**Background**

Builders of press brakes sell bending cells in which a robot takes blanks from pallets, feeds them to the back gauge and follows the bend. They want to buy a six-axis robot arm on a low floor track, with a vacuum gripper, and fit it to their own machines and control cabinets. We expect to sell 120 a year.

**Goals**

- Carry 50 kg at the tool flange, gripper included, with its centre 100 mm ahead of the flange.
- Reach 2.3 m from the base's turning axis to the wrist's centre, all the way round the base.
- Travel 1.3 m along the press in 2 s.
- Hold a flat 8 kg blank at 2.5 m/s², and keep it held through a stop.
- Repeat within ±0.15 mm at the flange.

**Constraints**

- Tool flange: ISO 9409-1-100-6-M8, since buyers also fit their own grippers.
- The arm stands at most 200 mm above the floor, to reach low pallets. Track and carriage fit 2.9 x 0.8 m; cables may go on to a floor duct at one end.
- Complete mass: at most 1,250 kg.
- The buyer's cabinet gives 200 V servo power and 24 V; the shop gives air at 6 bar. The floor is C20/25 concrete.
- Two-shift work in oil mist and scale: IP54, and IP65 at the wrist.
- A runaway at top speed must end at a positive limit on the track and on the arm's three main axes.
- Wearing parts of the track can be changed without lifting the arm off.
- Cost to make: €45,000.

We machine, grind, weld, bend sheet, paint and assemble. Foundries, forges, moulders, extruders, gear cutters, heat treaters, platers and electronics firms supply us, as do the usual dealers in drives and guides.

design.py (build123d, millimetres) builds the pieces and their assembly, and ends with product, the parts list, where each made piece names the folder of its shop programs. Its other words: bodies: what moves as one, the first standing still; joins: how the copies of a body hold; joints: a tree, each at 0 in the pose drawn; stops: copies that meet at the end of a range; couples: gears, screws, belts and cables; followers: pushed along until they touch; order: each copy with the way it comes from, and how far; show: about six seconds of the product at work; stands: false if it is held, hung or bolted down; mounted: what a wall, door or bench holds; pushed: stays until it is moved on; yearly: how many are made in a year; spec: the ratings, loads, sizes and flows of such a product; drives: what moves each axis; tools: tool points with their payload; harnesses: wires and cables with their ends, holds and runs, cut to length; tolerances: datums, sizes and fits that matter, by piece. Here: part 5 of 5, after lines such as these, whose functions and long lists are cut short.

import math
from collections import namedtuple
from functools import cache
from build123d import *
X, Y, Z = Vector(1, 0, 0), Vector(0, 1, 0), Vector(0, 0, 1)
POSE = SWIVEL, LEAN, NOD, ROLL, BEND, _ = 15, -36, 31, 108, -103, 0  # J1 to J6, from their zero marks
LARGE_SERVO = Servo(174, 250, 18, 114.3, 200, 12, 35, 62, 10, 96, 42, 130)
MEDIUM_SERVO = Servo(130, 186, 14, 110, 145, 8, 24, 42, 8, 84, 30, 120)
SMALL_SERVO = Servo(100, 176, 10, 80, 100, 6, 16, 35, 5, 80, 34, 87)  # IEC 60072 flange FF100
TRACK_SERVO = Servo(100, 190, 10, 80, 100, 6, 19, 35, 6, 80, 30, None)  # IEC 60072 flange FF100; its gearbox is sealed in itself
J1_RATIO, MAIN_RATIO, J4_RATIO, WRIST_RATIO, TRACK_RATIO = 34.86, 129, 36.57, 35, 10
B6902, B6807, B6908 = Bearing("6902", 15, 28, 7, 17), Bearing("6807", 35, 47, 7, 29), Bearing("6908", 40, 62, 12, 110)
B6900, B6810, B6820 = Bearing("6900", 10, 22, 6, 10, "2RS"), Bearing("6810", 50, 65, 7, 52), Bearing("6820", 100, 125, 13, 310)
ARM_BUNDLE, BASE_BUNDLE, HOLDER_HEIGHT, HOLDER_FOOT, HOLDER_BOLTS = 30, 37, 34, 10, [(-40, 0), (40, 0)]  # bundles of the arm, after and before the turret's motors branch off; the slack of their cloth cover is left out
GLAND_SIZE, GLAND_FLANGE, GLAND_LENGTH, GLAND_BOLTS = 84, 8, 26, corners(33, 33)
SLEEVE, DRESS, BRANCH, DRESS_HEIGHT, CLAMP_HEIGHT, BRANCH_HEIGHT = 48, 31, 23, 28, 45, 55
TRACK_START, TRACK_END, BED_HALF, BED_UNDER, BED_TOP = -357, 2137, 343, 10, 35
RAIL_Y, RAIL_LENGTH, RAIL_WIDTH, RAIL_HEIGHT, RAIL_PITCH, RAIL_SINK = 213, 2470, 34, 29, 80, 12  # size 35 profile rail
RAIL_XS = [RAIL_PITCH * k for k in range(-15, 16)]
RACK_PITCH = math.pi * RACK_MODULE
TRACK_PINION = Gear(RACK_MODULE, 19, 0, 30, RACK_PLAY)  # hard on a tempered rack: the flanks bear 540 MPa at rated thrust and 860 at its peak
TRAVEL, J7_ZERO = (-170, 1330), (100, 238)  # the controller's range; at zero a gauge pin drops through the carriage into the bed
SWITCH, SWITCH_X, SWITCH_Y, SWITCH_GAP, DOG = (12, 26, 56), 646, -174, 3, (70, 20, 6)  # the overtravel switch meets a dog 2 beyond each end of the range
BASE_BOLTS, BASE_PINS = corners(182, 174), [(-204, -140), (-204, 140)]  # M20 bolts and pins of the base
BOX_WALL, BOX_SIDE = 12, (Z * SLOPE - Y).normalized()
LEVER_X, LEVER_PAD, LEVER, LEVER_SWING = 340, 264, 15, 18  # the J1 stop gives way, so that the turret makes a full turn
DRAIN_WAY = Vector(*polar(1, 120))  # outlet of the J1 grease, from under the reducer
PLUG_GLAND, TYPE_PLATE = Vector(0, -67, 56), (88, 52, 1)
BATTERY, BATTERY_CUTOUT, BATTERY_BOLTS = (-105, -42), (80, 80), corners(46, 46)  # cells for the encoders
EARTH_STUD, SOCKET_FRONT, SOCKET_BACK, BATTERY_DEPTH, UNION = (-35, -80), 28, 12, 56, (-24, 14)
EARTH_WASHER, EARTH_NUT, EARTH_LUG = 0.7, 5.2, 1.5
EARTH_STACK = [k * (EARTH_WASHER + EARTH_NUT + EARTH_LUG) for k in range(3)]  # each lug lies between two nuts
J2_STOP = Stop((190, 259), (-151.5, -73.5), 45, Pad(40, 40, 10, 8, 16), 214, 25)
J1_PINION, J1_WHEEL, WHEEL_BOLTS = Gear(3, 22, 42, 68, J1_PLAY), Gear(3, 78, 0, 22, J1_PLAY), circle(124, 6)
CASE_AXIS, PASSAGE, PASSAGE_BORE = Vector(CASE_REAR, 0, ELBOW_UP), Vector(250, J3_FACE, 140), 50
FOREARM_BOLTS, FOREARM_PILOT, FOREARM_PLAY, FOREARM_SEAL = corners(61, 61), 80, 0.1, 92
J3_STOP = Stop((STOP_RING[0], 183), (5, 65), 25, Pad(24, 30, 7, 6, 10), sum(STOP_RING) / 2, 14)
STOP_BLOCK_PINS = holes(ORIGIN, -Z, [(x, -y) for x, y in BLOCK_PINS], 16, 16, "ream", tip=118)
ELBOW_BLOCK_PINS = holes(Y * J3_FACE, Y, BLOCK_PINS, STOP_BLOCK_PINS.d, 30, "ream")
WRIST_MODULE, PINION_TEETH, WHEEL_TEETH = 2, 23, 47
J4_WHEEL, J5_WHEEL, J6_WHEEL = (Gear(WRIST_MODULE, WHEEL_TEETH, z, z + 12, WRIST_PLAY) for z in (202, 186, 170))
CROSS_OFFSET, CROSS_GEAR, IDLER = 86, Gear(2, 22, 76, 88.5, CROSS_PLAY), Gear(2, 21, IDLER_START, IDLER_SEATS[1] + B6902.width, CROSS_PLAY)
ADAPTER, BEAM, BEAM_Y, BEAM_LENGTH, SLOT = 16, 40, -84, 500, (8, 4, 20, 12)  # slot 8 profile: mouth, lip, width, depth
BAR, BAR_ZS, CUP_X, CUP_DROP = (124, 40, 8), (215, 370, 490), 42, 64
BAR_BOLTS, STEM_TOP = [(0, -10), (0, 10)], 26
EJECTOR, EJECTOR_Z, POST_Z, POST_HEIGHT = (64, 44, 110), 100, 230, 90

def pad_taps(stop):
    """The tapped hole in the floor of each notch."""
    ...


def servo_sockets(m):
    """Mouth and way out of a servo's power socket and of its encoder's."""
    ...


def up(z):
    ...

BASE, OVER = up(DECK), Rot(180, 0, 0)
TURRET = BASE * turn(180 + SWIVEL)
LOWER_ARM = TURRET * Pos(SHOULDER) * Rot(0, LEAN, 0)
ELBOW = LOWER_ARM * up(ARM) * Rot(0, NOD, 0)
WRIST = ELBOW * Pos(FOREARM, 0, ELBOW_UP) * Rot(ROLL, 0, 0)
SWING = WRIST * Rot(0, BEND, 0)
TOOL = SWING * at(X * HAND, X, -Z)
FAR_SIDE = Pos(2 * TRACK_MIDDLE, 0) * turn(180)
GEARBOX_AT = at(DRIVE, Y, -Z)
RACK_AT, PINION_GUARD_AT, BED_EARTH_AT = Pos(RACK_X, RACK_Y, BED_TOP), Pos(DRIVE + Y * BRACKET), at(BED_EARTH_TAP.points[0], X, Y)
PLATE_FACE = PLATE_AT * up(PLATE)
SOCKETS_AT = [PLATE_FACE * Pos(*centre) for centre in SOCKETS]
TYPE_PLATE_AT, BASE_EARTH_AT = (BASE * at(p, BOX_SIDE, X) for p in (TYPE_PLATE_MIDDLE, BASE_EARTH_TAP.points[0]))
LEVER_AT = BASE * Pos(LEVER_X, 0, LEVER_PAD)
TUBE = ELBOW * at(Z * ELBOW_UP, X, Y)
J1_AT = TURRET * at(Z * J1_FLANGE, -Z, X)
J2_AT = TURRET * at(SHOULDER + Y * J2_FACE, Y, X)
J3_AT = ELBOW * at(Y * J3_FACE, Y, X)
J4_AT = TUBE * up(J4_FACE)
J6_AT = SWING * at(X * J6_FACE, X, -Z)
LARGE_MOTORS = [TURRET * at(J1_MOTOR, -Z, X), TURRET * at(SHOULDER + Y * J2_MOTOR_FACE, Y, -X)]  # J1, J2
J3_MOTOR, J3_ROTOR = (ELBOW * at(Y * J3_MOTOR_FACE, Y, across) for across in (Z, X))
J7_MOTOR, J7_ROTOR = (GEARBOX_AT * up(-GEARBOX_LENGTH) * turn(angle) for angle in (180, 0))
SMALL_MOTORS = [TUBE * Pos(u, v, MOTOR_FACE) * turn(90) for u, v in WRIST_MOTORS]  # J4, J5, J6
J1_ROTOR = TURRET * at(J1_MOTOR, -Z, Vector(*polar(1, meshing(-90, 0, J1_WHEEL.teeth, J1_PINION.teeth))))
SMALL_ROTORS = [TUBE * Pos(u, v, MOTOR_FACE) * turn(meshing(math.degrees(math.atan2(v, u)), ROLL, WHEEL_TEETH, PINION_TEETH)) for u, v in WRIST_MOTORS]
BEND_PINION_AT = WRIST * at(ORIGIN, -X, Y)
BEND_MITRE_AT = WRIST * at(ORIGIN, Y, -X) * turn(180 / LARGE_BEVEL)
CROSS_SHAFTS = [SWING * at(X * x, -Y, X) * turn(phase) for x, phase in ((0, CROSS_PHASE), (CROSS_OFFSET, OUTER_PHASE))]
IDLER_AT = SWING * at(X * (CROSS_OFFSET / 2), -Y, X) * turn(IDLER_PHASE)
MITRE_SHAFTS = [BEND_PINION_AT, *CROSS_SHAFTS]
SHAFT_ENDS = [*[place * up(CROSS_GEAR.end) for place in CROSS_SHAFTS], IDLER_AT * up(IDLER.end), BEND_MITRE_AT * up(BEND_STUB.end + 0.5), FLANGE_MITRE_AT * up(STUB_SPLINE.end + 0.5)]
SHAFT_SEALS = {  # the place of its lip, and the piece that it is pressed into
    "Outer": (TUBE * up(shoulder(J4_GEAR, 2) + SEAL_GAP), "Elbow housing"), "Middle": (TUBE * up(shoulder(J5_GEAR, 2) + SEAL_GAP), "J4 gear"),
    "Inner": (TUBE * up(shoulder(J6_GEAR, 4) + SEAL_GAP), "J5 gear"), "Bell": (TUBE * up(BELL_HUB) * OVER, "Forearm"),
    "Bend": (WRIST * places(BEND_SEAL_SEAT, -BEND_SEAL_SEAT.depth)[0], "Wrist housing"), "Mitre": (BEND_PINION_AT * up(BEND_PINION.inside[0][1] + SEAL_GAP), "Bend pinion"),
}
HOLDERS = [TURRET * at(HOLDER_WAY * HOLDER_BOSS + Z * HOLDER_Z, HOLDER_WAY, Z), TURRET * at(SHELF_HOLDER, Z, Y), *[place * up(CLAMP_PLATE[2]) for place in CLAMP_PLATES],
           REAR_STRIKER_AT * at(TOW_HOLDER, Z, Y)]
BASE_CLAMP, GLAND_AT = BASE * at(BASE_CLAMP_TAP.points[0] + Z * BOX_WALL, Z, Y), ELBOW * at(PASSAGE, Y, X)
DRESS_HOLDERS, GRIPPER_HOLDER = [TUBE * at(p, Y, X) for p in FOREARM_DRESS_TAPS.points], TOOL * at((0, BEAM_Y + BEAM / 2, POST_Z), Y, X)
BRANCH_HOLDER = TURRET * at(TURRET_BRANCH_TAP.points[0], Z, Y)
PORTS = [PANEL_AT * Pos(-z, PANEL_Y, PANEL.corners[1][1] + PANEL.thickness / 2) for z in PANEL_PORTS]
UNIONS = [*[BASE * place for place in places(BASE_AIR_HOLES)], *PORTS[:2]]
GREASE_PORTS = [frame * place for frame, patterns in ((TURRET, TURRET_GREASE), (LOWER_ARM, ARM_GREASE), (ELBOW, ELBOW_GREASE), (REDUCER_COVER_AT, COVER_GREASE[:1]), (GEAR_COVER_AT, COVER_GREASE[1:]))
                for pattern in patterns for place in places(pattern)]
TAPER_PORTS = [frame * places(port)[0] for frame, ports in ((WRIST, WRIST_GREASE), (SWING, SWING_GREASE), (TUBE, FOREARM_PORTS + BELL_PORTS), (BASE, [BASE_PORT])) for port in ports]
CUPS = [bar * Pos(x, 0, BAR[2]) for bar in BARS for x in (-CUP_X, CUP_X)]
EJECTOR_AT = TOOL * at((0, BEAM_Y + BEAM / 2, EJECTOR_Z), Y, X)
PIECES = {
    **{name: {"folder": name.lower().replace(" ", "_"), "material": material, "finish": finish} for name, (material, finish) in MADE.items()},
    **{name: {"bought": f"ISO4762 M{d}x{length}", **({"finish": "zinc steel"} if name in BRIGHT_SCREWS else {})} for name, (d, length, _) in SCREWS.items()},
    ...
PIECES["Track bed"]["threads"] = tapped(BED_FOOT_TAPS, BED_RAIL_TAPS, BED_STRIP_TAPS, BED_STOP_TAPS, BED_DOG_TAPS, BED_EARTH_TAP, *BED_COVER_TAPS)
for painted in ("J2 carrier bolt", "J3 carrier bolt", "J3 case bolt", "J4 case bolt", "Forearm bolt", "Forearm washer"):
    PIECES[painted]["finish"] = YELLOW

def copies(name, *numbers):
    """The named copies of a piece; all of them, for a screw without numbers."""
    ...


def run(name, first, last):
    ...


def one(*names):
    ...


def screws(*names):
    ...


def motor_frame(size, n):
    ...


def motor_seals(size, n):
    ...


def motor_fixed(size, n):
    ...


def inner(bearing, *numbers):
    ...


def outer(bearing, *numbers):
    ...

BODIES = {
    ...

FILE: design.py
    "elbow": [*one("Elbow housing", "J3 case", "J3 O-ring", "Stop arc", "Stop block", "Motor plate", "Tool panel", "Signal coupler", "Forearm", "J4 case", "J4 O-ring"), *run("Taper plug", 5, 9),
              *one("Elbow gland", "Motor plate O-ring", "Forearm O-ring", "Forearm dowel", "Preload spring", "Outer lip seal", "Bell lip seal"), *run("Block pad", 1, 2), *run("Block dowel", 1, 2), *run("Forearm washer", 1, 4), *run("Grease plug", 7, 9),
              *motor_fixed("Medium", 1), *[copy for n in (1, 2, 3) for copy in motor_fixed("Small", n)], *outer(B6900, 1), *outer(B6810, 1, 2),
              *copies("Gland screw"), *one("Plate dowel", "Plate diamond pin"), *run("Dress holder", 1, 2), *run("Air union", 3, 4), *run("Bulkhead nut", 3, 5),
              "Arc screw-1", *screws("J3 case bolt", "Arc bolt", "Motor plate screw", "Panel screw", "Forearm bolt", "J4 case bolt")],
    "J3 rotor": ["Medium rotor-1", "J3 input-1", "Input screw-2"],
    **{f"J{n + 3} rotor": [f"Small rotor-{n}", f"J{n + 3} pinion-1", f"Pinion cap-{n}", f"J{n + 3} pinion screw-1"] for n in (1, 2, 3)},
    "J4 shaft": [*one("J4 gear", "J4 shaft", "J4 input", "Middle lip seal"), *run("J4 spline sleeve", 1, 2), *inner(B6810, 1, 2), *outer(B6807, 1)],
    "J5 shaft": [*one("J5 gear", "J5 shaft", "Bend pinion", "Bend spacer", "Circlip 28", "Circlip 40", "Inner lip seal", "Mitre lip seal"), *run("J5 spline sleeve", 1, 2), *run("Pinion shim", 1, 2),
                 *inner(B6807, 1), *inner(B6908, 1, 2), *outer(B6902, 1, 2, 9)],
    "J6 shaft": [*one("J6 gear", "J6 shaft", "Long mitre", "Mitre spacer", "Seal race", "Tail spacer", "Circlip 15"), *run("J6 spline sleeve", 1, 2), *copies("Mitre shim", 1, 4), *inner(B6900, 1), *inner(B6902, 1, 2, 9)],
    "wrist": [*one("Wrist housing", "J4 carrier", "J5 carrier", "Cartridge", "Circlip 62", "J4 carrier O-ring", "Wrist carrier O-ring", "Bend lip seal"), "Sealing cap-3", "Circlip 28-2", *run("Bonded washer", 1, 6),
              *run("Taper plug", 1, 2), *run("Wrist washer", 1, 8),
              *outer(B6908, 1, 2), *outer(B6902, 3, 4), *inner(B6810, 3), *outer(B6810, 4), *screws("J4 carrier bolt", "J5 carrier bolt")],
    "J5 input": ["Bend mitre-1", "Setting shim-1", "Wrist input-1", "End washer-4", "End screw-4", *inner(B6810, 4)],
    "cross shaft": ["Mitre shaft-1", "Mitre spacer-2", "Mitre shim-2", "Cross gear-1", "End washer-1", "End screw-1", *inner(B6902, 3, 4)],
    "swing": [*one("Swing body", "Idler pin", "Idler shim", "J5 lip seal", "Reducer cover", "Gear cover"), "Cartridge-2", "End washer-3", "End screw-3", *run("Wrist case", 1, 2), *run("Wrist O-ring", 1, 2),
              *one("Retainer", "Reducer cover O-ring", "Gear cover O-ring"), "Circlip 28-3", *copies("Retainer screw"),
              *run("Grease plug", 10, 13), *run("Taper plug", 3, 4), *outer(B6810, 3), *outer(B6902, 5, 6), *inner(B6902, 7, 8), *screws("J5 case bolt", "J6 case bolt", "Reducer cover screw", "Gear cover screw")],
    "idler": ["Idler-1", "Circlip 28-4", *outer(B6902, 7, 8)],
    "outer shaft": ["Mitre shaft-2", "Mitre spacer-3", "Mitre shim-3", "Cross gear-2", "End washer-2", "End screw-2", *inner(B6902, 5, 6)],
    "J6 input": ["Flange mitre-1", "Setting shim-2", "Wrist input-2", "End washer-5", "End screw-5"],
    "flange": [*one("Tool flange", "Gripper adapter", "Tool diamond pin", "Gripper beam", "Ejector", "Holder nut", "J6 carrier", "Flange cap"), "Wrist carrier O-ring-2", "Gripper holder-1", *run("Cup bar", 1, 3), *run("Slot nut", 1, 4),
               *run("Cup stem", 1, 6), *run("Suction cup", 1, 6), *run("Stem nut", 1, 6), *screws("Flange bolt", "Adapter screw", "Beam bolt", "Beam screw", "Slot screw")],
}

BEARING_SEATS = [  # bearing, its copies, the shaft, the bore
    (B6820, [1], "J1 input-1", "Turret-1"), (B6810, [1, 2], "J4 gear-1", "Elbow housing-1"), (B6810, [3], "Cartridge-1", "Swing body-1"), (B6807, [1], "J5 gear-1", "J4 gear-1"),
    (B6908, [1, 2], "Bend pinion-1", "Wrist housing-1"), (B6900, [1], "J6 gear-1", None), (B6902, [9], "J6 gear-1", "J5 gear-1"), (B6902, [1, 2], "Long mitre-1", "Bend pinion-1"),
    (B6902, [3, 4], "Mitre shaft-1", "Cartridge-1"), (B6902, [5, 6], "Mitre shaft-2", "Cartridge-2"), (B6902, [7, 8], "Idler pin-1", "Idler-1"), (B6810, [4], "Bend mitre-1", None),
]
JOINS = [
    *[[copy, shaft, "press"] for bearing, numbers, shaft, _ in BEARING_SEATS for copy in inner(bearing, *numbers)],
    *[[copy, bore, "press"] for bearing, numbers, _, bore in BEARING_SEATS for copy in outer(bearing, *numbers) if bore],
    *[[f"Cover end-{n}", f"Track cover-{(n + 1) // 2}", "weld"] for n in range(1, 5)],  # TIG corner seams
    *[[f"Plug-{n}", f"Socket-{n}", "clamp"] for n in (1, 2, 3, 4)],  # a locking lever draws each plug down
    ["Type plate-1", "Base-1", "glue"],
    *[[f"J{axis} spline sleeve-{n}", f"J{axis} shaft-1", "weld"] for axis in (4, 5, 6) for n in (1, 2)],  # a laser seam all round, on a mandrel
    *[[copy, "Track bed-1", "press"] for copy in run("Rail dowel", 1, 22) + one("Rack dowel")],
    *[[copy, f"Rail-{k // len(RAIL_XS) + 1}", "press"] for k, copy in enumerate(run("Rail cap", 1, 2 * len(RAIL_XS)))],
    *[[f"Riser {pin}-{n}", f"Riser-{2 * n}", "press"] for pin in ("dowel", "diamond pin") for n in (1, 2)], ["Forearm dowel-1", "Elbow housing-1", "press"],
    *[[f"{name} lip seal-1", f"{host}-1", "press"] for name, (_, host) in SHAFT_SEALS.items()], ["Seal race-1", "Long mitre-1", "press"],
    *[[copy, "Connector plate-1", "press"] for copy in run("Standoff", 1, 4)],
    *[[f"{name} {pin}-1", host, "press"] for pin in ("dowel", "diamond pin") for name, host in (("Base", "Carriage plate-1"), ("Plate", "Elbow housing-1"))],
    *[[f"{name}-{n}", host, "press"] for n in (1, 2) for name, host in (("Sealing cap", "Lower arm-1"), ("Block dowel", "Elbow housing-1"), ("Sleeve bush", "Cable sleeve-1"))],
    *[[*pair, "press"] for pair in (("Tool diamond pin-1", "Tool flange-1"), ("Sealing cap-3", "Wrist housing-1"), ("Cartridge-1", "Wrist housing-1"), ("Cartridge-2", "Swing body-1"),
                                    ("Idler pin-1", "Swing body-1"), ("J1 lip seal-1", "Turret-1"), ("J5 lip seal-1", "Swing body-1"), ("Flange cap-1", "Tool flange-1"))],
]


def point(frame, *p):
    return (frame * Pos(*p)).position


def heading(frame, way):
    return point(frame, way) - frame.position


def hinge(name, on, moves, frame, way=Z, **words):
    return {"name": name, "type": "hinge", "on": on, "moves": moves, "at": frame.position, "axis": heading(frame, way), **words}


def spindle(body, on, frame):
    return hinge(body, on, body, frame)


JOINTS = [  # the ranges are the controller's; the stops of J1 to J3 lie 1 to 5 degrees beyond, those of J7 6 mm
    {"name": "J7", "type": "slide", "on": "track", "moves": "carriage", "at": [0, RAIL_Y, BED_TOP + RAIL_HEIGHT], "axis": X, "range": TRAVEL},
    hinge("J1", "carriage", "turret", J1_AT, -Z, range=[-180 - SWIVEL, 180 - SWIVEL]),
    hinge("J2", "turret", "lower arm", J2_AT, range=[-90 - LEAN, 135 - LEAN]),
    hinge("J3", "lower arm", "elbow", J3_AT, range=[-195 - NOD, 85 - NOD]),
    hinge("J4", "elbow", "wrist", J4_AT, range=[-360 - ROLL, 360 - ROLL]),
    hinge("J5", "wrist", "swing", WRIST, Y, range=[-125 - BEND, 125 - BEND]),
    hinge("J6", "swing", "flange", J6_AT, range=[-360, 360]),
    hinge("stop lever", "carriage", "stop lever", LEVER_AT * up(LEVER / 2), range=[-LEVER_SWING, LEVER_SWING]),
    spindle("track pinion", "carriage", GEARBOX_AT), spindle("J7 rotor", "carriage", J7_ROTOR),
    spindle("J1 wheel", "turret", J1_AT), spindle("J1 rotor", "turret", J1_ROTOR), spindle("J2 rotor", "turret", LARGE_MOTORS[1]), spindle("J3 rotor", "elbow", J3_ROTOR),
    *[spindle(f"J{n} rotor", "elbow", place) for n, place in zip((4, 5, 6), SMALL_MOTORS)],
    spindle("J4 shaft", "elbow", TUBE * up(J4_WHEEL.end)), spindle("J5 shaft", "elbow", TUBE * up(J5_WHEEL.end)), spindle("J6 shaft", "elbow", TUBE * up(J6_WHEEL.end)),
    spindle("J5 input", "swing", BEND_MITRE_AT * up(90)), spindle("cross shaft", "swing", CROSS_SHAFTS[0] * up(45)), spindle("idler", "swing", IDLER_AT * up(82)),
    spindle("outer shaft", "swing", CROSS_SHAFTS[1] * up(45)), spindle("J6 input", "swing", J6_AT),
]


def couple(follows, drive, ratio, follower, driver, **words):
    return {"follows": follows, "drive": drive, "ratio": ratio, "between": [follower, driver], **words}


WRIST_STAGE, J1_STAGE = WHEEL_TEETH / PINION_TEETH, J1_WHEEL.teeth / J1_PINION.teeth
# The wrist is a differential: the J5 shaft also turns once with each turn of J4, the J6 shaft with J4 and J5. The motors add these shares; the couples leave them out
COUPLES = [
    couple("track pinion", "J7", 360 / (RACK_PITCH * TRACK_PINION.teeth), "Track pinion-1", "Rack-1"),
    couple("J7 rotor", "track pinion", TRACK_RATIO, "Gearbox input-1", "Gearbox output-1", unit=True),
    couple("J1 wheel", "J1", -J1_RATIO, "J1 input-1", "J1 carrier-1", unit=True),
    couple("J1 rotor", "J1 wheel", -J1_STAGE, "J1 pinion-1", "J1 wheel-1"),
    couple("J2 rotor", "J2", MAIN_RATIO, "J2 input-1", "J2 carrier-1", unit=True),
    couple("J3 rotor", "J3", -MAIN_RATIO, "J3 input-1", "J3 carrier-1", unit=True),
    couple("J4 shaft", "J4", -J4_RATIO, "J4 input-1", "J4 carrier-1", unit=True),
    couple("J5 input", "J5", -WRIST_RATIO, "Wrist input-1", "J5 carrier-1", unit=True),
    couple("J5 shaft", "J5 input", 1 - 1 / WRIST_RATIO, "Bend pinion-1", "Bend mitre-1"),
    couple("J6 input", "J6", WRIST_RATIO, "Wrist input-2", "J6 carrier-1", unit=True),
    couple("outer shaft", "J6 input", -1, "Mitre shaft-2", "Flange mitre-1"),
    couple("idler", "outer shaft", -CROSS_GEAR.teeth / IDLER.teeth, "Idler-1", "Cross gear-2"),
    couple("cross shaft", "idler", -IDLER.teeth / CROSS_GEAR.teeth, "Cross gear-1", "Idler-1"),
    couple("J6 shaft", "cross shaft", 1, "Long mitre-1", "Mitre shaft-1"),
    *[couple(f"J{n} rotor", f"J{n} shaft", -WRIST_STAGE, f"J{n} pinion-1", f"J{n} gear-1") for n in (4, 5, 6)],
]


def drive(joint, size, n, rated, peak, speed, **words):
    return {"joint": joint, "by": [f"{size} stator-{n}", f"{size} rotor-{n}"], "rated": rated, "peak": peak, "speed": speed, "brake": True, **words}


# Rated: the motor's standstill torque through the gearing at 80%, or the reducer's own rating if that is less. The J6 motor turns with J4 as well as with J5
# Speeds are top speeds, with the arm drawn in. The controller sets speed and acceleration by pose and load, and so keeps the J1 bearing under its 8,820 Nm of tilt; an emergency stop may ask twice that.
DRIVES = [drive("J7", "Track", 1, 2200, 5600, 1400), drive("J1", "Large", 1, 1960, 4900, 175), drive("J2", "Large", 2, 3700, 9000, 175), drive("J3", "Medium", 1, 1540, 3900, 175),
          drive("J4", "Small", 1, 235, 600, 250), drive("J5", "Small", 2, 220, 550, 250, **{"with": "J4"}), drive("J6", "Small", 3, 200, 500, 355, **{"with": "J5"})]


# ---- Order of assembly

def put(names, frame=Pos(), way=Z, travel=80):
    return {"put": [names] if isinstance(names, str) else names, "from": heading(frame, way), "travel": travel}


def swung_in(name, frame, lift, aside):
    """It comes from the side, under what overhangs its place."""
    return {"put": [name], "path": [heading(frame, Z * lift), heading(frame, Vector(*aside) * 3)]}


def group(name, first, *steps):
    return {"group": name, "steps": [{"put": [first] if isinstance(first, str) else first}, *steps]}


def rings(bearing, n):
    return inner(bearing, n) + outer(bearing, n)


def stretched(name):
    return {"put": [name], "in_place": "opened"}


def reducer_group(joint, *steps):
    """A reducer gets its two O-rings on the bench."""
    kind, n = {"J5": ("Wrist", 1), "J6": ("Wrist", 2)}.get(joint, (joint, 1))
    return group(f"{joint} reducer", [f"{kind} case-{n}", f"{joint} carrier-1", f"{kind} input-{n}"], stretched(f"{kind} O-ring-{n}"), stretched(f"{kind} carrier O-ring-{n}"), *steps)


def with_o_ring(name, seal=None):
    return group(name, f"{name}-1", stretched(f"{seal or name} O-ring-1"))


def motor_steps(size, n, frame, *pinion):
    """A motor gets its pinion on the bench, goes onto the O-ring of its seat and is screwed down."""
    name = f"{size} motor {n}"
    return [group(name, motor_frame(size, n) + [f"{size} rotor-{n}"], *pinion), *map(stretched, motor_seals(size, n)),
            put(f"@{name}", frame, -Z, 400), put(run(f"{size} motor screw", 4 * n - 3, 4 * n), frame, -Z, 300)]


def end_steps(n):
    return [put(f"End washer-{n}", SHAFT_ENDS[n - 1]), put(f"End screw-{n}", SHAFT_ENDS[n - 1])]


def mitre_set(n, shaft):
    """The far bearing is clipped into the bore; the shaft follows with the near one and the spacer."""
    frame = MITRE_SHAFTS[n - 1]
    return [put(rings(B6902, 2 * n), frame, -Z), put(f"Circlip 28-{n}", frame, -Z),
            group(f"mitre set {n}", shaft, *[put(part, frame, Z, 150) for part in (f"Mitre shim-{n}", rings(B6902, 2 * n - 1), f"Mitre spacer-{n}")]), put(f"@mitre set {n}", frame, -Z, 150)]


def block_steps(name, pads, stop, frame):
    """A stop block gets its pads on the bench."""
    return [group(name, f"{name}-1", *[put(f"{pads}-{n}", frame, tap.way) for n, tap in enumerate(pad_taps(stop), 1)]), put(f"@{name}", frame)]


def holder_steps(n):
    return [put(f"Conduit holder-{n}", HOLDERS[n - 1]), put(run("Holder screw", 2 * n - 1, 2 * n), HOLDERS[n - 1])]


def plugged(*numbers):
    return [put(f"Grease plug-{n}", GREASE_PORTS[n - 1], Z, 200) for n in numbers]


def taper_plugged(*numbers):
    return [put(f"Taper plug-{n}", TAPER_PORTS[n - 1]) for n in numbers]


def union_steps(name, n, frame):
    return [put(name, frame, Z, 40), put(f"Bulkhead nut-{n}", frame, -Z, 30)]


TRACK_ORDER = [
    {"put": one("Track bed")}, put(run("Rail dowel", 1, 22) + one("Rack dowel") + run("Switch dog", 1, 2)), put(run("Rail", 1, 2) + run("Dog screw", 1, 4)), put(copies("Rail screw")),
    put(run("Rail cap", 1, 2 * len(RAIL_XS))),
    group("rack", "Rack strip-1", put("Rack-1"), put(copies("Rack screw"), way=-Z)), put("@rack"), put(run("Strip screw", 1, 18)),
    put(run("Levelling foot", 1, 18), way=-Z, travel=120), put(run("Foot nut", 1, 18)), put(run("Anchor", 1, 12)),
    put(run("Runner block", 3, 4), way=-X, travel=720), put(run("Runner block", 1, 2), way=-X, travel=400), put(run("End stop", 1, 2)), put(copies("End stop screw")),
    put(run("Block nipple", 1, 2), way=-X), put(run("Block nipple", 3, 4), way=X), put(run("Riser", 1, 4)), put(run("Riser dowel", 1, 2) + run("Riser diamond pin", 1, 2)),
    group("track drive", "Drive bracket-1", put(one("Gearbox case", "Gearbox output", "Gearbox input"), GEARBOX_AT, -Z), put(copies("Gearbox screw"), GEARBOX_AT),
          put("Track pinion-1", GEARBOX_AT), put("Pinion washer-1", GEARBOX_AT), put("Track pinion screw-1", GEARBOX_AT),
          put("Pinion guard-1", GEARBOX_AT), put(copies("Pinion guard screw"), GEARBOX_AT), *motor_steps("Track", 1, GEARBOX_AT)),
    group("carriage", "Carriage plate-1", put(one("Bracket shim", "Side shim", "Rack brush"), way=-Z), put("@track drive", way=-Z), put(one("Front striker", "Side bracket"), way=-Z), put(copies("Hanger screw")),
          put("Rear striker-1", way=X), put(copies("Striker screw") + run("Buffer", 3, 4) + one("Limit switch"), way=X), put(copies("Switch screw"), way=X),
          put(run("Buffer", 1, 2), way=-X), put(one("Base dowel", "Base diamond pin"))),
    put("@carriage", travel=200), put(copies("Block screw"), travel=120), put("Tow arm-1"), put(copies("Tow arm screw") + ["Sleeve holder-1"]), put(run("Holder screw", 9, 10)),
    *[step for n, side in ((1, Pos()), (2, FAR_SIDE)) for step in (
        group(f"cover {n}", f"Track cover-{n}", put(f"Cover end-{2 * n - 1}", side, -X), put(f"Cover end-{2 * n}", side, X)),
        put(f"@cover {n}", side, -Y, 200), put(run("Track cover screw", 5 * n - 4, 5 * n), side, -Y))],
]
SWIVEL_ORDER = [
    with_o_ring("Cable sleeve", "Sleeve"), reducer_group("J1", put("J1 wheel-1"), put(copies("J1 wheel screw")), put(rings(B6820, 1))),
    group("swivel", "Turret-1", *plugged(1, 2, 3, 4), put("J1 lip seal-1", way=-Z, travel=120), put("@J1 reducer", way=-Z, travel=200), put(copies("J1 case bolt") + ["Stop bush-1"], way=-Z), put("Stop screw-3", way=-Z),
          put("Base-1", way=-Z, travel=200), put(copies("J1 carrier bolt"), way=-Z, travel=260), put("@Cable sleeve", way=-Z, travel=420), put(copies("Sleeve screw"), way=-Z, travel=220),
          put("Sleeve bush-1", way=-Z, travel=220), put("Sleeve bush-2"), {"put": ["Base clamp-1"], "path": [Z * 30, X * 240]}, put("Drain plug-1", way=DRAIN_WAY), *taper_plugged(10)),
    put("@swivel", travel=300), *[swung_in(f"Base {part}-{n}", BASE, 80, corner) for part in ("washer", "bolt") for n, corner in enumerate(BASE_BOLTS, 1)],
    *union_steps("Air union-1", 1, UNIONS[0]), *union_steps("Air union-2", 2, UNIONS[1]),
    put("Stop lever-1", way=X), put(["Lever pivot-1", *run("Lever post", 1, 2)]), put(["Pivot screw-1", "Branch holder-1", *run("Stop screw", 1, 2)]),
    *motor_steps("Large", 1, J1_ROTOR, *[put(copy, J1_ROTOR) for copy in one("J1 pinion", "J1 pinion cap", "J1 pinion screw")]),
    put("Motor guard-1", TURRET, -Y, 300), put(copies("Guard screw"), TURRET, -Y), put("Conduit shelf-1", TURRET, Y), put(copies("Shelf screw"), TURRET, Y), *holder_steps(1), *holder_steps(2),
]

ARM_ORDER = [
    reducer_group("J2"), put("@J2 reducer", J2_AT, Z, 250), put(copies("J2 case bolt"), J2_AT),
    *motor_steps("Large", 2, J2_AT), put("Input screw-1", J2_AT, Z, 200), put(run("Stop post", 1, 2), J2_AT),
    *block_steps("Shoulder block", "Stop pad", J2_STOP, J2_AT), put(copies("Post bolt"), J2_AT, Z, 140),
    put("Lower arm-1", J2_AT, Z, 200), put(copies("J2 carrier bolt"), J2_AT, Z, 140), put(run("Sealing cap", 1, 2), J2_AT, -Z, 20), put("Fixture screw-1", LOWER_ARM),
    put(run("Clamp plate", 1, 2), J2_AT), put(copies("Clamp plate screw"), J2_AT), *holder_steps(3), *holder_steps(4),
    reducer_group("J3"), group("Motor plate", "Motor plate-1", stretched("Motor plate O-ring-1"), put("Preload spring-1", TUBE)), with_o_ring("Forearm"),
    *[group(f"J{n} tube", f"J{n} shaft-1", put(f"J{n} spline sleeve-1", TUBE, -Z), put(f"J{n} spline sleeve-2", TUBE)) for n in (4, 5, 6)],
    group("J4 gear", "J4 gear-1", put("Middle lip seal-1", TUBE, -Z), put(rings(B6810, 1), TUBE), put(rings(B6810, 2), TUBE)),
    group("J5 gear", "J5 gear-1", put("Inner lip seal-1", TUBE, -Z), put(rings(B6807, 1), TUBE)),
    group("J6 gear", "J6 gear-1", put(rings(B6902, 9), TUBE), put(rings(B6900, 1), TUBE, -Z)),
    group("elbow", "Elbow housing-1", put("@J3 reducer", J3_AT, Z, 150), put(copies("J3 case bolt") + ["Stop arc-1", "Elbow gland-1"], J3_AT),
          put(run("Block dowel", 1, 2), J3_AT), *block_steps("Stop block", "Block pad", J3_STOP, J3_AT), put(screws("Arc bolt", "Gland screw") + one("Arc screw"), J3_AT),
          put("Outer lip seal-1", TUBE, -Z, 200), *[put(f"@J{n} gear", TUBE, -Z, 200) for n in (4, 5, 6)], put(one("Plate dowel", "Plate diamond pin"), TUBE, -Z), put("@Motor plate", TUBE, -Z, 40), put(copies("Motor plate screw"), TUBE, -Z),
          *[step for n, frame in enumerate(SMALL_ROTORS, 1) for step in motor_steps("Small", n, frame, put(f"J{n + 3} pinion-1", frame), put(f"Pinion cap-{n}", frame), put(f"J{n + 3} pinion screw-1", frame))],
          *motor_steps("Medium", 1, J3_AT), put("Input screw-2", J3_AT, Z, 150), put("Tool panel-1", ELBOW, -Y), put(copies("Panel screw"), ELBOW, -Y),
          *union_steps("Air union-3", 3, PORTS[0]), *union_steps("Air union-4", 4, PORTS[1]), *union_steps("Signal coupler-1", 5, PORTS[2])),
    put("@elbow", J3_AT, -Z, 200), put(copies("J3 carrier bolt"), J3_AT, Z, 120), *plugged(5, 6, 7, 8, 9), put("Grease nipple-1", J3_AT),
    put("Forearm dowel-1", TUBE), put("@Forearm", TUBE), *[swung_in(f"Forearm {part}-{n}", TUBE, 80, corner) for part in ("washer", "bolt") for n, corner in enumerate(FOREARM_BOLTS, 1)],
    put(run("Dress holder", 1, 2), TUBE, Y), *[put(f"@J{n} tube", TUBE, Z, 1200) for n in (6, 5, 4)],
    put("Bell lip seal-1", TUBE, Z, 250), reducer_group("J4"), put("@J4 reducer", TUBE, Z, 250), put(copies("J4 case bolt"), TUBE), *taper_plugged(5, 6, 7, 8, 9),
]
WRIST_ORDER = [
    group("bend pinion", "Bend pinion-1", put("Pinion shim-1", BEND_PINION_AT), put(rings(B6908, 1), BEND_PINION_AT), put("Bend spacer-1", BEND_PINION_AT),
          put("Mitre lip seal-1", BEND_PINION_AT, -Z), *mitre_set(1, "Long mitre-1"), put("Seal race-1", BEND_PINION_AT, Z, 120), put("Tail spacer-1", BEND_PINION_AT, Z, 120),
          put("Mitre shim-4", BEND_PINION_AT), put("Circlip 15-1", BEND_PINION_AT)),
    group("swing body", "Swing body-1", *taper_plugged(3, 4)),
    group("wrist", "Wrist housing-1", *taper_plugged(1, 2),
          put(rings(B6908, 2), TUBE, Z, 200), put("Circlip 62-1", TUBE, Z, 200), put("@bend pinion", TUBE, Z, 200), put("Pinion shim-2", TUBE, -Z, 200), put("Circlip 40-1", TUBE, -Z, 200),
          put("Bend lip seal-1", TUBE, -Z, 200)),
    *[group(f"cartridge {n}", f"Cartridge-{n}", *mitre_set(n + 1, f"Mitre shaft-{n}")) for n in (1, 2)], group("bend mitre", "Bend mitre-1", put(rings(B6810, 4), SWING, Y), put("Setting shim-1", SWING, Y)),
    reducer_group("J5", put("@bend mitre", SWING, -Y), *end_steps(4)), group("flange mitre", "Flange mitre-1", put("Setting shim-2", SWING, X)),
    reducer_group("J6", put("@flange mitre", SWING, -X), *end_steps(5)), with_o_ring("Reducer cover"), with_o_ring("Gear cover"),
    put("@wrist", TUBE, Z, 200), put(run("Wrist washer", 1, 8)[::2], TUBE), put(run("Wrist washer", 1, 8)[1::2], TUBE), put(copies("J4 carrier bolt"), TUBE),
    put("@swing body", SWING, X, 200), put("@cartridge 1", SWING, -Y, 120), put("J5 lip seal-1", SWING, -Y), put(rings(B6810, 3), SWING, -Y),
    put("@J5 reducer", SWING, Y, 120), put(run("Bonded washer", 1, 6), SWING, Y), put(screws("J5 case bolt", "J5 carrier bolt"), SWING, Y),
    put("@Reducer cover", SWING, Y), put(copies("Reducer cover screw"), SWING, Y), put("Sealing cap-3", TUBE),
    put("@cartridge 2", SWING, -Y, 120), put("Idler pin-1", SWING, -Y), put("Retainer-1", SWING, -Y), put(copies("Retainer screw"), SWING, -Y), put(run("Cross gear", 1, 2), SWING, -Y),
    group("idler", "Idler-1", put("Circlip 28-4", SWING, Y), put(rings(B6902, 7), SWING, Y), put("Idler shim-1", SWING, -Y), put(rings(B6902, 8), SWING, -Y)),
    put("@idler", SWING, -Y), *end_steps(1), *end_steps(2), *end_steps(3),
    put("@Gear cover", SWING, -Y), put(copies("Gear cover screw"), SWING, -Y),
    put("@J6 reducer", TOOL), put(copies("J6 case bolt"), TOOL), put("Tool flange-1", TOOL), put(copies("Flange bolt") + one("Tool diamond pin", "Flange cap"), TOOL),
    *plugged(10, 11, 12, 13),
]
GRIPPER_ORDER = [
    group("gripper", "Gripper adapter-1", put("Gripper beam-1", TOOL), put(screws("Beam bolt", "Beam screw"), TOOL, -Z), *[put(nut, TOOL, Z, BEAM_LENGTH) for nut in run("Slot nut", 1, 4) + one("Holder nut")]),
    put("@gripper", TOOL), put(copies("Adapter screw"), TOOL), put(run("Cup bar", 1, 3), TOOL, -Y), put(run("Slot screw", 1, 6), TOOL, -Y), put("Ejector-1", TOOL, Y), put(run("Slot screw", 7, 8), TOOL, Y),
    *[put([f"Cup stem-{n}", f"Suction cup-{n}"], TOOL, -Y) for n in range(1, 7)], put(run("Stem nut", 1, 6) + ["Gripper holder-1"], TOOL, Y),
]
CLOSING_ORDER = [
    group("connectors", "Connector plate-1", put(run("Standoff", 1, 4), way=X), put(run("Socket", 1, 4) + ["Battery box-1"], way=X), put(copies("Socket screw"), way=X),
          put("Backup board-1", way=-X), put(copies("Board screw") + ["Earth stud-1"], way=-X), put("Toothed washer-1", way=X), put("Earth nut-1", way=X)),
    put(["Plate gasket-1", "Toothed washer-5"], way=X), put(run("Plate spacer", 1, 6), way=X), put("@connectors", way=X), put("Hood-1", way=X), put(copies("Plate screw"), way=X, travel=200), {"put": run("Plug", 1, 4), "path": [X * 30, Z * -20, X * 200]},
    put("Toothed washer-4", BASE_EARTH_AT), put("Earth screw-2", BASE_EARTH_AT), put("Type plate-1", way=-Y),
    put("Toothed washer-2", way=X), put(["Earth nut-2", "Earth screw-1"], way=X), put("Toothed washer-3", way=X), put("Earth nut-3", way=X), put("Lubricator-1"),
]


# ---- Wiring. Drivers, contactors and the stop circuit are in the controller's cabinet; the track harness goes on to it through the floor duct.
# 200 V three-phase from seven servo amplifiers: at rated torque J1 18 A and J2 33 A by Socket-1, J3 17 A and J4 to J6 5 A by Socket-2, J7 11 A by its own cable. Each plug takes one cable.
# Socket-1 has four modules: two of 2 x 70 A (J2), one of 4 x 40 A (J1) and one of 12 x 10 A (brakes). Socket-2 has three: one of 4 x 40 A (J3) and two of 12 x 10 A (wrist motors, brakes).
# The amplifiers give 2.5 times that for a second, and trip on overload and short circuit. Connector plate, bed and every motor have their own earth, and a strap bonds the base to the plate.
# 24 V from the brake outputs, 0.8 A each, in the same cables. A stop cuts the amplifiers and these outputs, so that all brakes close.
# 5 V, 0.1 A each, and a data pair from the amplifiers' encoder inputs: J1 to J6 by the encoder cable and Socket-3, J7 by its own cable.
# 6 V from the battery box through the backup board's fuse and diode, 30 uA to each encoder of the arm; J7's comes from its amplifier's cell.
# 24 V, 0.5 A, three valve outputs and two vacuum switch inputs from the I/O unit by the tool cable, Socket-4 and the dress pack; air at 6 bar beside it.
# 24 V and two safe outputs of the track's overtravel switch, by its own cable to the stop circuit.

MOTORS = {  # its pieces' name and number, sizes, place, power plug, mm2, amps
    "J1": ("Large", 1, LARGE_SERVO, LARGE_MOTORS[0], "M40 6", 6, 18), "J2": ("Large", 2, LARGE_SERVO, LARGE_MOTORS[1], "M40 6", 16, 33),
    "J3": ("Medium", 1, MEDIUM_SERVO, J3_MOTOR, "M40 6", 6, 17), **{f"J{n + 3}": ("Small", n, SMALL_SERVO, SMALL_MOTORS[n - 1], "M17 6", 1.5, 5) for n in (1, 2, 3)},
    "J7": ("Track", 1, TRACK_SERVO, J7_MOTOR, "M23 6", 4, 11),
}
ARM_AXES = {  # the breakout of its leads, and their lengths to the motor and to the encoder
    "J1": ("motors", 180, 280), "J2": ("motors", 185, 260), "J3": ("elbow", 205, 205), "J4": ("wrist motors", 255, 250), "J5": ("wrist motors", 149, 135), "J6": ("wrist motors", 200, 212),
}
WORLD, DUCT_MOUTH = Pos(), Vector(2290, 450, 30)
TOOL_CORES = [("tool 24V", "brown", 0.5), ("tool 0V", "blue", 0.5), ("suck A", "white", 0.1), ("suck B", "green", 0.1), ("blow off", "yellow", 0.1), ("held A", "grey", 0.01), ("held B", "pink", 0.01)]
SWITCH_CORES = [("switch 24V", "brown", 0.1), ("overtravel A", "white", 0.01), ("switch 0V", "blue", 0.1), ("overtravel B", "black", 0.01)]


def power_cores(axis):
    *_, mm2, amps = MOTORS[axis]
    return [*[(f"{axis} {phase}", f"{colour} {mm2} mm2", amps) for phase, colour in zip("UVW", ("brown", "black", "grey"))], ("PE", f"green-yellow {mm2} mm2", 0),
            (f"{axis} brake", "red 0.5 mm2", 0.8), (f"{axis} brake 0V", "blue 0.5 mm2", 0.8)]


def encoder_cores(axis):
    return [(f"{axis} 5V", "red", 0.1), (f"{axis} 0V", "blue", 0.1), (f"{axis} data+", "white", 0.02), (f"{axis} data-", "green", 0.02), (f"{axis}_BACKUP", "orange", 0.001), ("GND", "black", 0.001)]


def cable(kind, start, end, cores, first=0, first_at_end=0, **words):
    return {"kind": kind, "from": start, "to": end, "cores": [[net, str(first + k), str(first_at_end + k), colour, amps] for k, (net, colour, amps) in enumerate(cores, 1)], **words}


def hose(d, colour, start, end):
    return {"kind": f"{colour} PU hose {d}x{d - 2}", "d": d, "from": start, "to": end}


def end(on, by, frame, mouth, out, **words):
    return {"on": on, "by": by, "at": point(frame, mouth), "out": heading(frame, out), **words}


def motor_ends(axis, link, power_exit, encoder_exit=None, **words):
    """A motor's two plugs; an exit, in the link's frame, makes a plug angled."""
    size, n, m, frame, plug, _, _ = MOTORS[axis]
    parts = ("encoder" if m is SMALL_SERVO else "stator", "encoder")
    return {f"{axis} {name}": end(f"{size} {part}-{n}", by, frame, *socket, keyed="axis label and lead length", **({"exit": heading(link, way)} if way else {}), **words)
            for name, part, by, socket, way in zip(("motor", "encoder"), parts, (plug, "M12 8"), servo_sockets(m), (power_exit, encoder_exit))}


def clamp(by, frame, height, along=Y):
    return {"by": by, "at": point(frame, Z * height), "along": heading(frame, along)}


def breakout(frame, place, along, **words):
    return {"at": point(frame, place), "along": heading(frame, Vector(along).normalized()), **words}


def led(frame, *points):
    return [point(frame, p) for p in points]


def covered(cover, *via):
    return {"via": list(via), "cover": cover}


def power_cable(socket, first_core, d):
    """The hybrid cable of one power plug; each core has the size that its motor or brake asks."""
    cores = [core for axis in POWER_AXES[socket] for core in power_cores(axis)]
    return cable(f"{len(cores)}-core screened hybrid robot cable", "cabinet", socket, cores, first_core, d=d)


def loose(start, end, pins, cores):
    """Single fine-stranded wires, all insulated alike as they lie together; the thickest are kept slim by PTFE. Pins are their contacts at both ends."""
    return [[net, f"{start}.{a}", f"{end}.{b}", kind + " PTFE" * kind.endswith("16 mm2") + " flex 600 V", amps] for (a, b), (net, kind, amps) in zip(pins, cores)]


def signal_wires(start, end, pins, cores):
    return loose(start, end, pins, [(net, f"{colour} 0.5 mm2", amps) for net, colour, amps in cores])


def motor_wires(socket, k, axis):
    return loose(socket, f"{axis} motor", [(6 * k + n, n) for n in range(1, 7)], power_cores(axis))


POWER_AXES = {"turret power": ("J1", "J2"), "elbow power": ("J3", "J4", "J5", "J6")}
INSERTS = {"turret power": (20, 70, 22), "elbow power": (28, 40, 6), "encoders": (40, 4, 0.5), "tool": (16, 16, 2.5)}  # poles, and the amps and mm2 of the largest contact
TRACK_HARNESS = {
    "name": "Track", "after": "Type plate-1",
    "ends": {"cabinet": {"by": "open", "at": DUCT_MOUTH, "out": X}, **motor_ends("J7", WORLD, X, X),
             "earth": end("Earth stud-1", "ring M6", PLATE_FACE, (*EARTH_STUD, EARTH_WASHER + EARTH_NUT), Vector(1, 1).normalized(), row=X),
             **{name: end(f"Socket-{n}", f"heavy-duty {poles}", SOCKETS_AT[n - 1], PLUG_GLAND, -Y, drawn=f"Plug-{n}", amps=amps, mm2=mm2, keyed="coding pins")
                for n, (name, (poles, amps, mm2)) in enumerate(INSERTS.items(), 1)},
             "switch": end("Limit switch-1", "lead", WORLD, (SWITCH_X, SWITCH_Y, BED_TOP + DOG[2] + SWITCH_GAP + SWITCH[2]), Z, row=Y),
             **{f"air {n}": end(f"Air union-{n}", "fitting", UNIONS[n - 1], Z * UNION[1], Z) for n in (1, 2)}},
    "holds": {"tow": clamp("Sleeve holder-1", HOLDERS[4], HOLDER_HEIGHT)},
    "runs": [covered("braid", "cabinet", 2380, *led(WORLD, (2430, 330, 30), (2330, 200, 55), (2180, 110, 95), (2050, 60, 105), (1830, 0, 66), (1530, 0, 64), (1210, 15, 64), (900, -10, 100)), "tow"),
             *[["tow", length, name] for name, length in {"turret power": 315, "elbow power": 325, "encoders": 345, "tool": 375, "earth": 360, "J7 motor": 235, "J7 encoder": 270, "switch": 220}.items()],
             *[["tow", 750 - 2 * k, *led(WORLD, (540, -50, 215 + k), (480, -165, 220 + k), (410, -240, 212 + k), (325 + k, -250, 222 + k), (290 + k, -250, 265), (315 + 2 * k, -245, 345)), f"air {n}"] for n, k in ((1, 0), (2, 12))]],
    "wires": [["PE", "cabinet.1", "earth.1", "16 mm2 green-yellow flex", 0]],
    "cables": [power_cable("turret power", 1, 25), power_cable("elbow power", 13, 20), cable("4x0.25 robot cable", "cabinet", "switch", SWITCH_CORES, 80),
               cable("24x0.25 screened twisted-pair robot cable", "cabinet", "encoders", [core for axis in ARM_AXES for core in encoder_cores(axis)[:4]], 37),
               cable("7x0.25 robot cable", "cabinet", "tool", TOOL_CORES, 61), cable("6x4 screened robot cable", "cabinet", "J7 motor", power_cores("J7"), 68, d=12),
               cable("6x0.25 screened twisted-pair robot cable", "cabinet", "J7 encoder", encoder_cores("J7"), 74), *[hose(8, "blue", "cabinet", f"air {n}") for n in (1, 2)]],
}


def encoder_wires(k, axis):
    """Supply and backup. Contacts 1 to 24 of the socket go to the cabinet; 25 to 36 only join the backup leads."""
    cores = encoder_cores(axis)
    return signal_wires("encoders", f"{axis} encoder", [(4 * k + 1, 1), (4 * k + 2, 2), (25 + 2 * k, 5), (26 + 2 * k, 6)], cores[:2] + cores[4:])


def data_pair(k, axis):
    return cable("2x0.08 screened twisted-pair robot cable", "encoders", f"{axis} encoder", encoder_cores(axis)[2:4], 4 * k + 2, 2)


# Through J1 the wires lie loose and greased in a slack cover. The 380 along the axis take the half turn, 480 degrees a metre: the thickest wire bears 600 and a data pair 570, so nothing else has a jacket.
ARM_HARNESS = {
    "name": "Arm", "after": "Tool flange-1",
    "ends": {**{name: end("Connector plate-1", f"heavy-duty {poles}", SOCKETS_AT[n - 1], Z * -SOCKET_BACK, -Z, drawn=f"Socket-{n}", amps=amps, mm2=mm2, keyed="coding pins", fitted_in_place=True)
                for n, (name, (poles, amps, mm2)) in enumerate(INSERTS.items(), 1)},
             **{f"air {n}": end(f"Air union-{n}", "fitting", UNIONS[n - 1], Z * UNION[0], -Z) for n in (1, 2, 3, 4)},
             "backup": {"board": "Backup board-1", "ref": "J2"}, "coupler": end("Signal coupler-1", "M12 8", PORTS[2], Z * UNION[0], -Z),
             **motor_ends("J1", TURRET, -Z), **motor_ends("J2", TURRET, -Z), **motor_ends("J3", ELBOW, X, X, fitted_in_place=True),
             **motor_ends("J4", ELBOW, *2 * [Vector(0, -0.8, -0.6)]), **motor_ends("J5", ELBOW, -Y, -Y), **motor_ends("J6", ELBOW, -Y, -Y)},
    "holds": {"base": clamp("Base clamp-1", BASE_CLAMP, CLAMP_HEIGHT),
              "loop": breakout(TURRET, (-198, 0, 597), -X), "branch": clamp("Branch holder-1", BRANCH_HOLDER, BRANCH_HEIGHT), "motors": breakout(TURRET, (140, -100, 435), (0.3, -1, 0.5)),
              **{f"holder {n}": clamp(f"Conduit holder-{n}", HOLDERS[n - 1], HOLDER_HEIGHT) for n in (1, 2, 3, 4)},
              "gland": clamp("Elbow gland-1", GLAND_AT, GLAND_LENGTH / 2, Z), "elbow": breakout(ELBOW, (180, -165, 150), (-1, 0, 0.3)),
              "tie": breakout(ELBOW, (45, -134, 220), -X, tie="Tool panel-1"), "wrist motors": breakout(ELBOW, (5, -135, 218), (-1, -0.1, -0.05))},
    "runs": [covered("ties", "turret power", 250, "base"), covered("ties", "elbow power", 250, "base"), covered("tape", "encoders", 265, point(BASE, 335, 55, 140), "base"), covered("tape", "encoders", 250, point(BASE, 365, 60, 205), point(BASE, 360, -70, 205), "backup"),
             covered("tape", "tool", 290, point(BASE, 335, 70, 145), "base"), ["air 1", 270, "base"], ["air 2", 300, "base"],
             covered("braid", "base", 940, *led(BASE, (135, 0, 48), (50, 0, 42), (2, 0, 105)), *led(TURRET, (0, 0, 390), (-14, 0, 483), (-100, 0, 570)), "loop", 420, *led(TURRET, (-293, 0, 554), (-318, -10, 462), (-280, 5, 370)),
                     "holder 1", 335, *led(TURRET, (-185, 219, 338), (-128, 294, 338)), "holder 2", 885, *led(TURRET, (113, 325, 320), (228, 340, 319), (300, 350, 380), (290, 352, 500)),
                     "holder 3", 440, "holder 4", 630, *led(ELBOW, (160, 320, -90), (215, 320, -10), (240, 300, 90)), "gland"),
             covered("braid", "loop", 315, *led(TURRET, (-258, -40, 545), (-225, -45, 465)), "branch", 270, *led(TURRET, (0, -46, 450), (85, -46, 446)), "motors"),
             covered("braid", "gland", 370, *led(ELBOW, (PASSAGE.X, 0, PASSAGE.Z), (PASSAGE.X, -90, PASSAGE.Z)), "elbow", 165, "tie", 40, "wrist motors"),
             *[covered("braid", hub, length, f"{axis} motor") for axis, (hub, length, _) in ARM_AXES.items()],
             *[covered("sleeve", hub, length, f"{axis} encoder") for axis, (hub, _, length) in ARM_AXES.items()],
             *[["elbow", length, point(ELBOW, x, -165, 230), name] for name, x, length in (("air 3", 100, 285), ("air 4", 112, 245))],
             covered("sleeve", "elbow", 170, point(ELBOW, 124, -165, 230), "coupler")],
    "wires": [*[[net, f"backup.{2 * k + n}", f"encoders.{24 + 2 * k + n}", f"AWG26 {colour}", amps] for k, axis in enumerate(ARM_AXES) for n, (net, colour, amps) in enumerate(encoder_cores(axis)[4:], 1)],
              *[wire for socket, axes in POWER_AXES.items() for k, axis in enumerate(axes) for wire in motor_wires(socket, k, axis)],
              *[wire for k, axis in enumerate(ARM_AXES) for wire in encoder_wires(k, axis)], *signal_wires("tool", "coupler", [(n, n) for n in range(1, 8)], TOOL_CORES)],
    "cables": [*[data_pair(k, axis) for k, axis in enumerate(ARM_AXES)], *[hose(8, "black", f"air {n}", f"air {n + 2}") for n in (1, 2)]],
}
BATTERY_HARNESS = {
    "name": "Battery", "after": "Earth nut-1",
    "ends": {"cells": end("Battery box-1", "lead", PLATE_FACE, (BATTERY[0] + 20, BATTERY[1] + 20, -BATTERY_DEPTH), -Z, row=Y), "board": {"board": "Backup board-1", "ref": "J1"}},
    "runs": [covered("twisted", "cells", 90, "board")],
    "wires": [["CELLS", "cells.1", "board.1", "AWG22 red", 0.1], ["GND", "cells.2", "board.2", "AWG22 black", 0.1]],
}
BED_EARTH = {
    "name": "Bed earth", "after": "Type plate-1",
    "ends": {"cabinet": {"by": "open", "at": Vector(TRACK_END + 25, DUCT_MOUTH.Y, 8), "out": -Y}, "bed": end("Track bed-1", "ring M6", BED_EARTH_AT, Z * EARTH_WASHER, X, row=X)},
    "runs": [["cabinet", 270, "bed"]],
    "wires": [["PE", "cabinet.1", "bed.1", "16 mm2 green-yellow flex", 0]],
}
BASE_EARTH = {
    "name": "Base earth", "after": "Toothed washer-4",
    "ends": {"stud": end("Earth stud-1", "ring M6", PLATE_FACE, (*EARTH_STUD, EARTH_STACK[1] + EARTH_WASHER + EARTH_NUT), Vector(-2, -1).normalized(), row=X, after="Earth nut-2"),
             "base": end("Base-1", "ring M6", BASE_EARTH_AT, Z * EARTH_WASHER, X, row=BOX_SIDE)},
    "runs": [["stud", 300, point(BASE, 470, -130, 40), point(BASE, 460, -190, 50), "base"]],
    "wires": [["PE", "stud.1", "base.1", "16 mm2 green-yellow flex", 0]],
}
DRESS_PACK = {
    "name": "Dress pack",
    "ends": {"coupler": end("Signal coupler-1", "M12 8", PORTS[2], Z * UNION[1], Z), "valves": end("Ejector-1", "M12 8", EJECTOR_AT, (-20, 12, EJECTOR[1]), Z, exit=heading(TOOL, Z)),
             **{f"air {n}": end(f"Air union-{n}", "fitting", UNIONS[n - 1], Z * UNION[1], Z) for n in (3, 4)},
             **{f"inlet {n}": end("Ejector-1", "fitting", EJECTOR_AT, (x, 44, EJECTOR[1]), Z) for n, x in ((3, -20), (4, 20))}},
    "holds": {"panel": breakout(ELBOW, (370, -95, 305), (1, 0.9, 0)), **{f"holder {n}": clamp(f"Dress holder-{n}", DRESS_HOLDERS[n - 1], DRESS_HEIGHT) for n in (1, 2)},
              "holder 3": clamp("Gripper holder-1", GRIPPER_HOLDER, POST_HEIGHT)},
    "runs": [["coupler", 125, "panel"], ["holder 3", 145, "valves"], *[leg for n in (3, 4) for leg in ([f"air {n}", 150, "panel"], ["holder 3", 210, f"inlet {n}"])],
             covered("conduit 23", "panel", 160, "holder 1", 385, "holder 2", 1500, *led(TOOL, (-336, 125, -107), (-234, 161, -143), (-80, 214, -77), (26, 221, 69), (32, 225, 228), (-15, 220, 382), (-10, 110, 450)), "holder 3")],
    "cables": [cable("7x0.25 robot cable", "coupler", "valves", TOOL_CORES), *[hose(8, "blue", f"air {n}", f"inlet {n}") for n in (3, 4)]],
}


def vacuum_hose(n):
    """Each half of the ejector serves the three cups on its side."""
    side, row = (-1) ** n, (n - 1) // 2
    port = Vector(side * EJECTOR[0] / 2, 20 * row - 10, 32 - 10 * row)
    over = point(CUPS[n - 1], side * (22 + 8 * row), -50, -STEM_TOP - 50)
    return {"name": f"Vacuum {n}", "runs": [["port", (155, 355, 520)[row], over, "cup"]], "cables": [hose(6, "black", "port", "cup")],
            "ends": {"port": end("Ejector-1", "fitting", EJECTOR_AT, port, X * side), "cup": end(f"Cup stem-{n}", "fitting", CUPS[n - 1], Z * -STEM_TOP, -Z)}}


HARNESSES = [TRACK_HARNESS, ARM_HARNESS, BATTERY_HARNESS, BED_EARTH, BASE_EARTH, DRESS_PACK, *[vacuum_hose(n) for n in range(1, 7)]]


def move_to(seconds, track, *angles):
    return {"move": {"J7": track, **{f"J{n}": angle - drawn for n, (angle, drawn) in enumerate(zip(angles, POSE), 1)}}, "seconds": seconds}


SHOW = [
    move_to(1.2, 0, 30, 35, 25, 0, -60, 90),
    move_to(1.2, 0, 30, 5, 25, 0, -30, 90),
    move_to(3.2, 1000, -90, -20, 54, 0, -34, 90),
    move_to(0.7, 1000, -90, -6, 41, 0, -35, 90),
    move_to(1.0, 1000, -90, -6, 50, 0, -80, 90),
    move_to(1.4, 0, *POSE),
]

# Both dowels of the J3 stop take its blow, so both are round, and their holes are placed closely.
TOLERANCES = {name: {"general": "ISO 2768-mK", "datums": [(pins.points[0] + pins.points[1]) / 2, pins.points[0] - pins.way * pins.depth / 2],
                     "features": [{"at": p - pins.way * pins.depth / 2, "size": "H7", "position": 0.02} for p in pins.points]}
              for name, pins in (("Elbow housing", ELBOW_BLOCK_PINS), ("Stop block", STOP_BLOCK_PINS))}

product = {
    "name": "Press brake tending robot on a floor track",
    "yearly": 120,
    "pieces": PIECES,
    "bodies": BODIES,
    "joins": JOINS,
    "joints": JOINTS,
    "stops": [{"joint": "stop lever", "at": side * LEVER_SWING, "between": ["Stop lever-1", f"Lever post-{n}"]} for n, side in ((1, 1), (2, -1))],
    "followers": [{"joint": "stop lever", "between": ["Stop lever-1", "Stop bush-1"], "pushed": True}],
    "couples": COUPLES,
    "drives": DRIVES,
    "tools": [{"on": "Tool flange-1", "at": TOOL.position, "payload_kg": 50}],
    "harnesses": HARNESSES,
    "tolerances": TOLERANCES,
    "order": TRACK_ORDER + SWIVEL_ORDER + ARM_ORDER + WRIST_ORDER + GRIPPER_ORDER + CLOSING_ORDER,
    "show": SHOW,
    "stands": False,
    "mounted": ["Track bed-1", *run("Anchor", 1, 12)],
    "spec": {
        "grams": 1100000,
        "volts": 200,
        "mates": [["Tool flange-1", "PCD 100"]],
        "flows": [{"of": "air", "bar": 1, "in": point(CUPS[0], Z * (CUP_DROP - 16)), "out": point(CUPS[0], Z * (2 - STEM_TOP)), "bore": 3}],
        "loads": [{"on": "Tool flange-1", "newtons": 490, "at": TOOL.position}],
    },
}
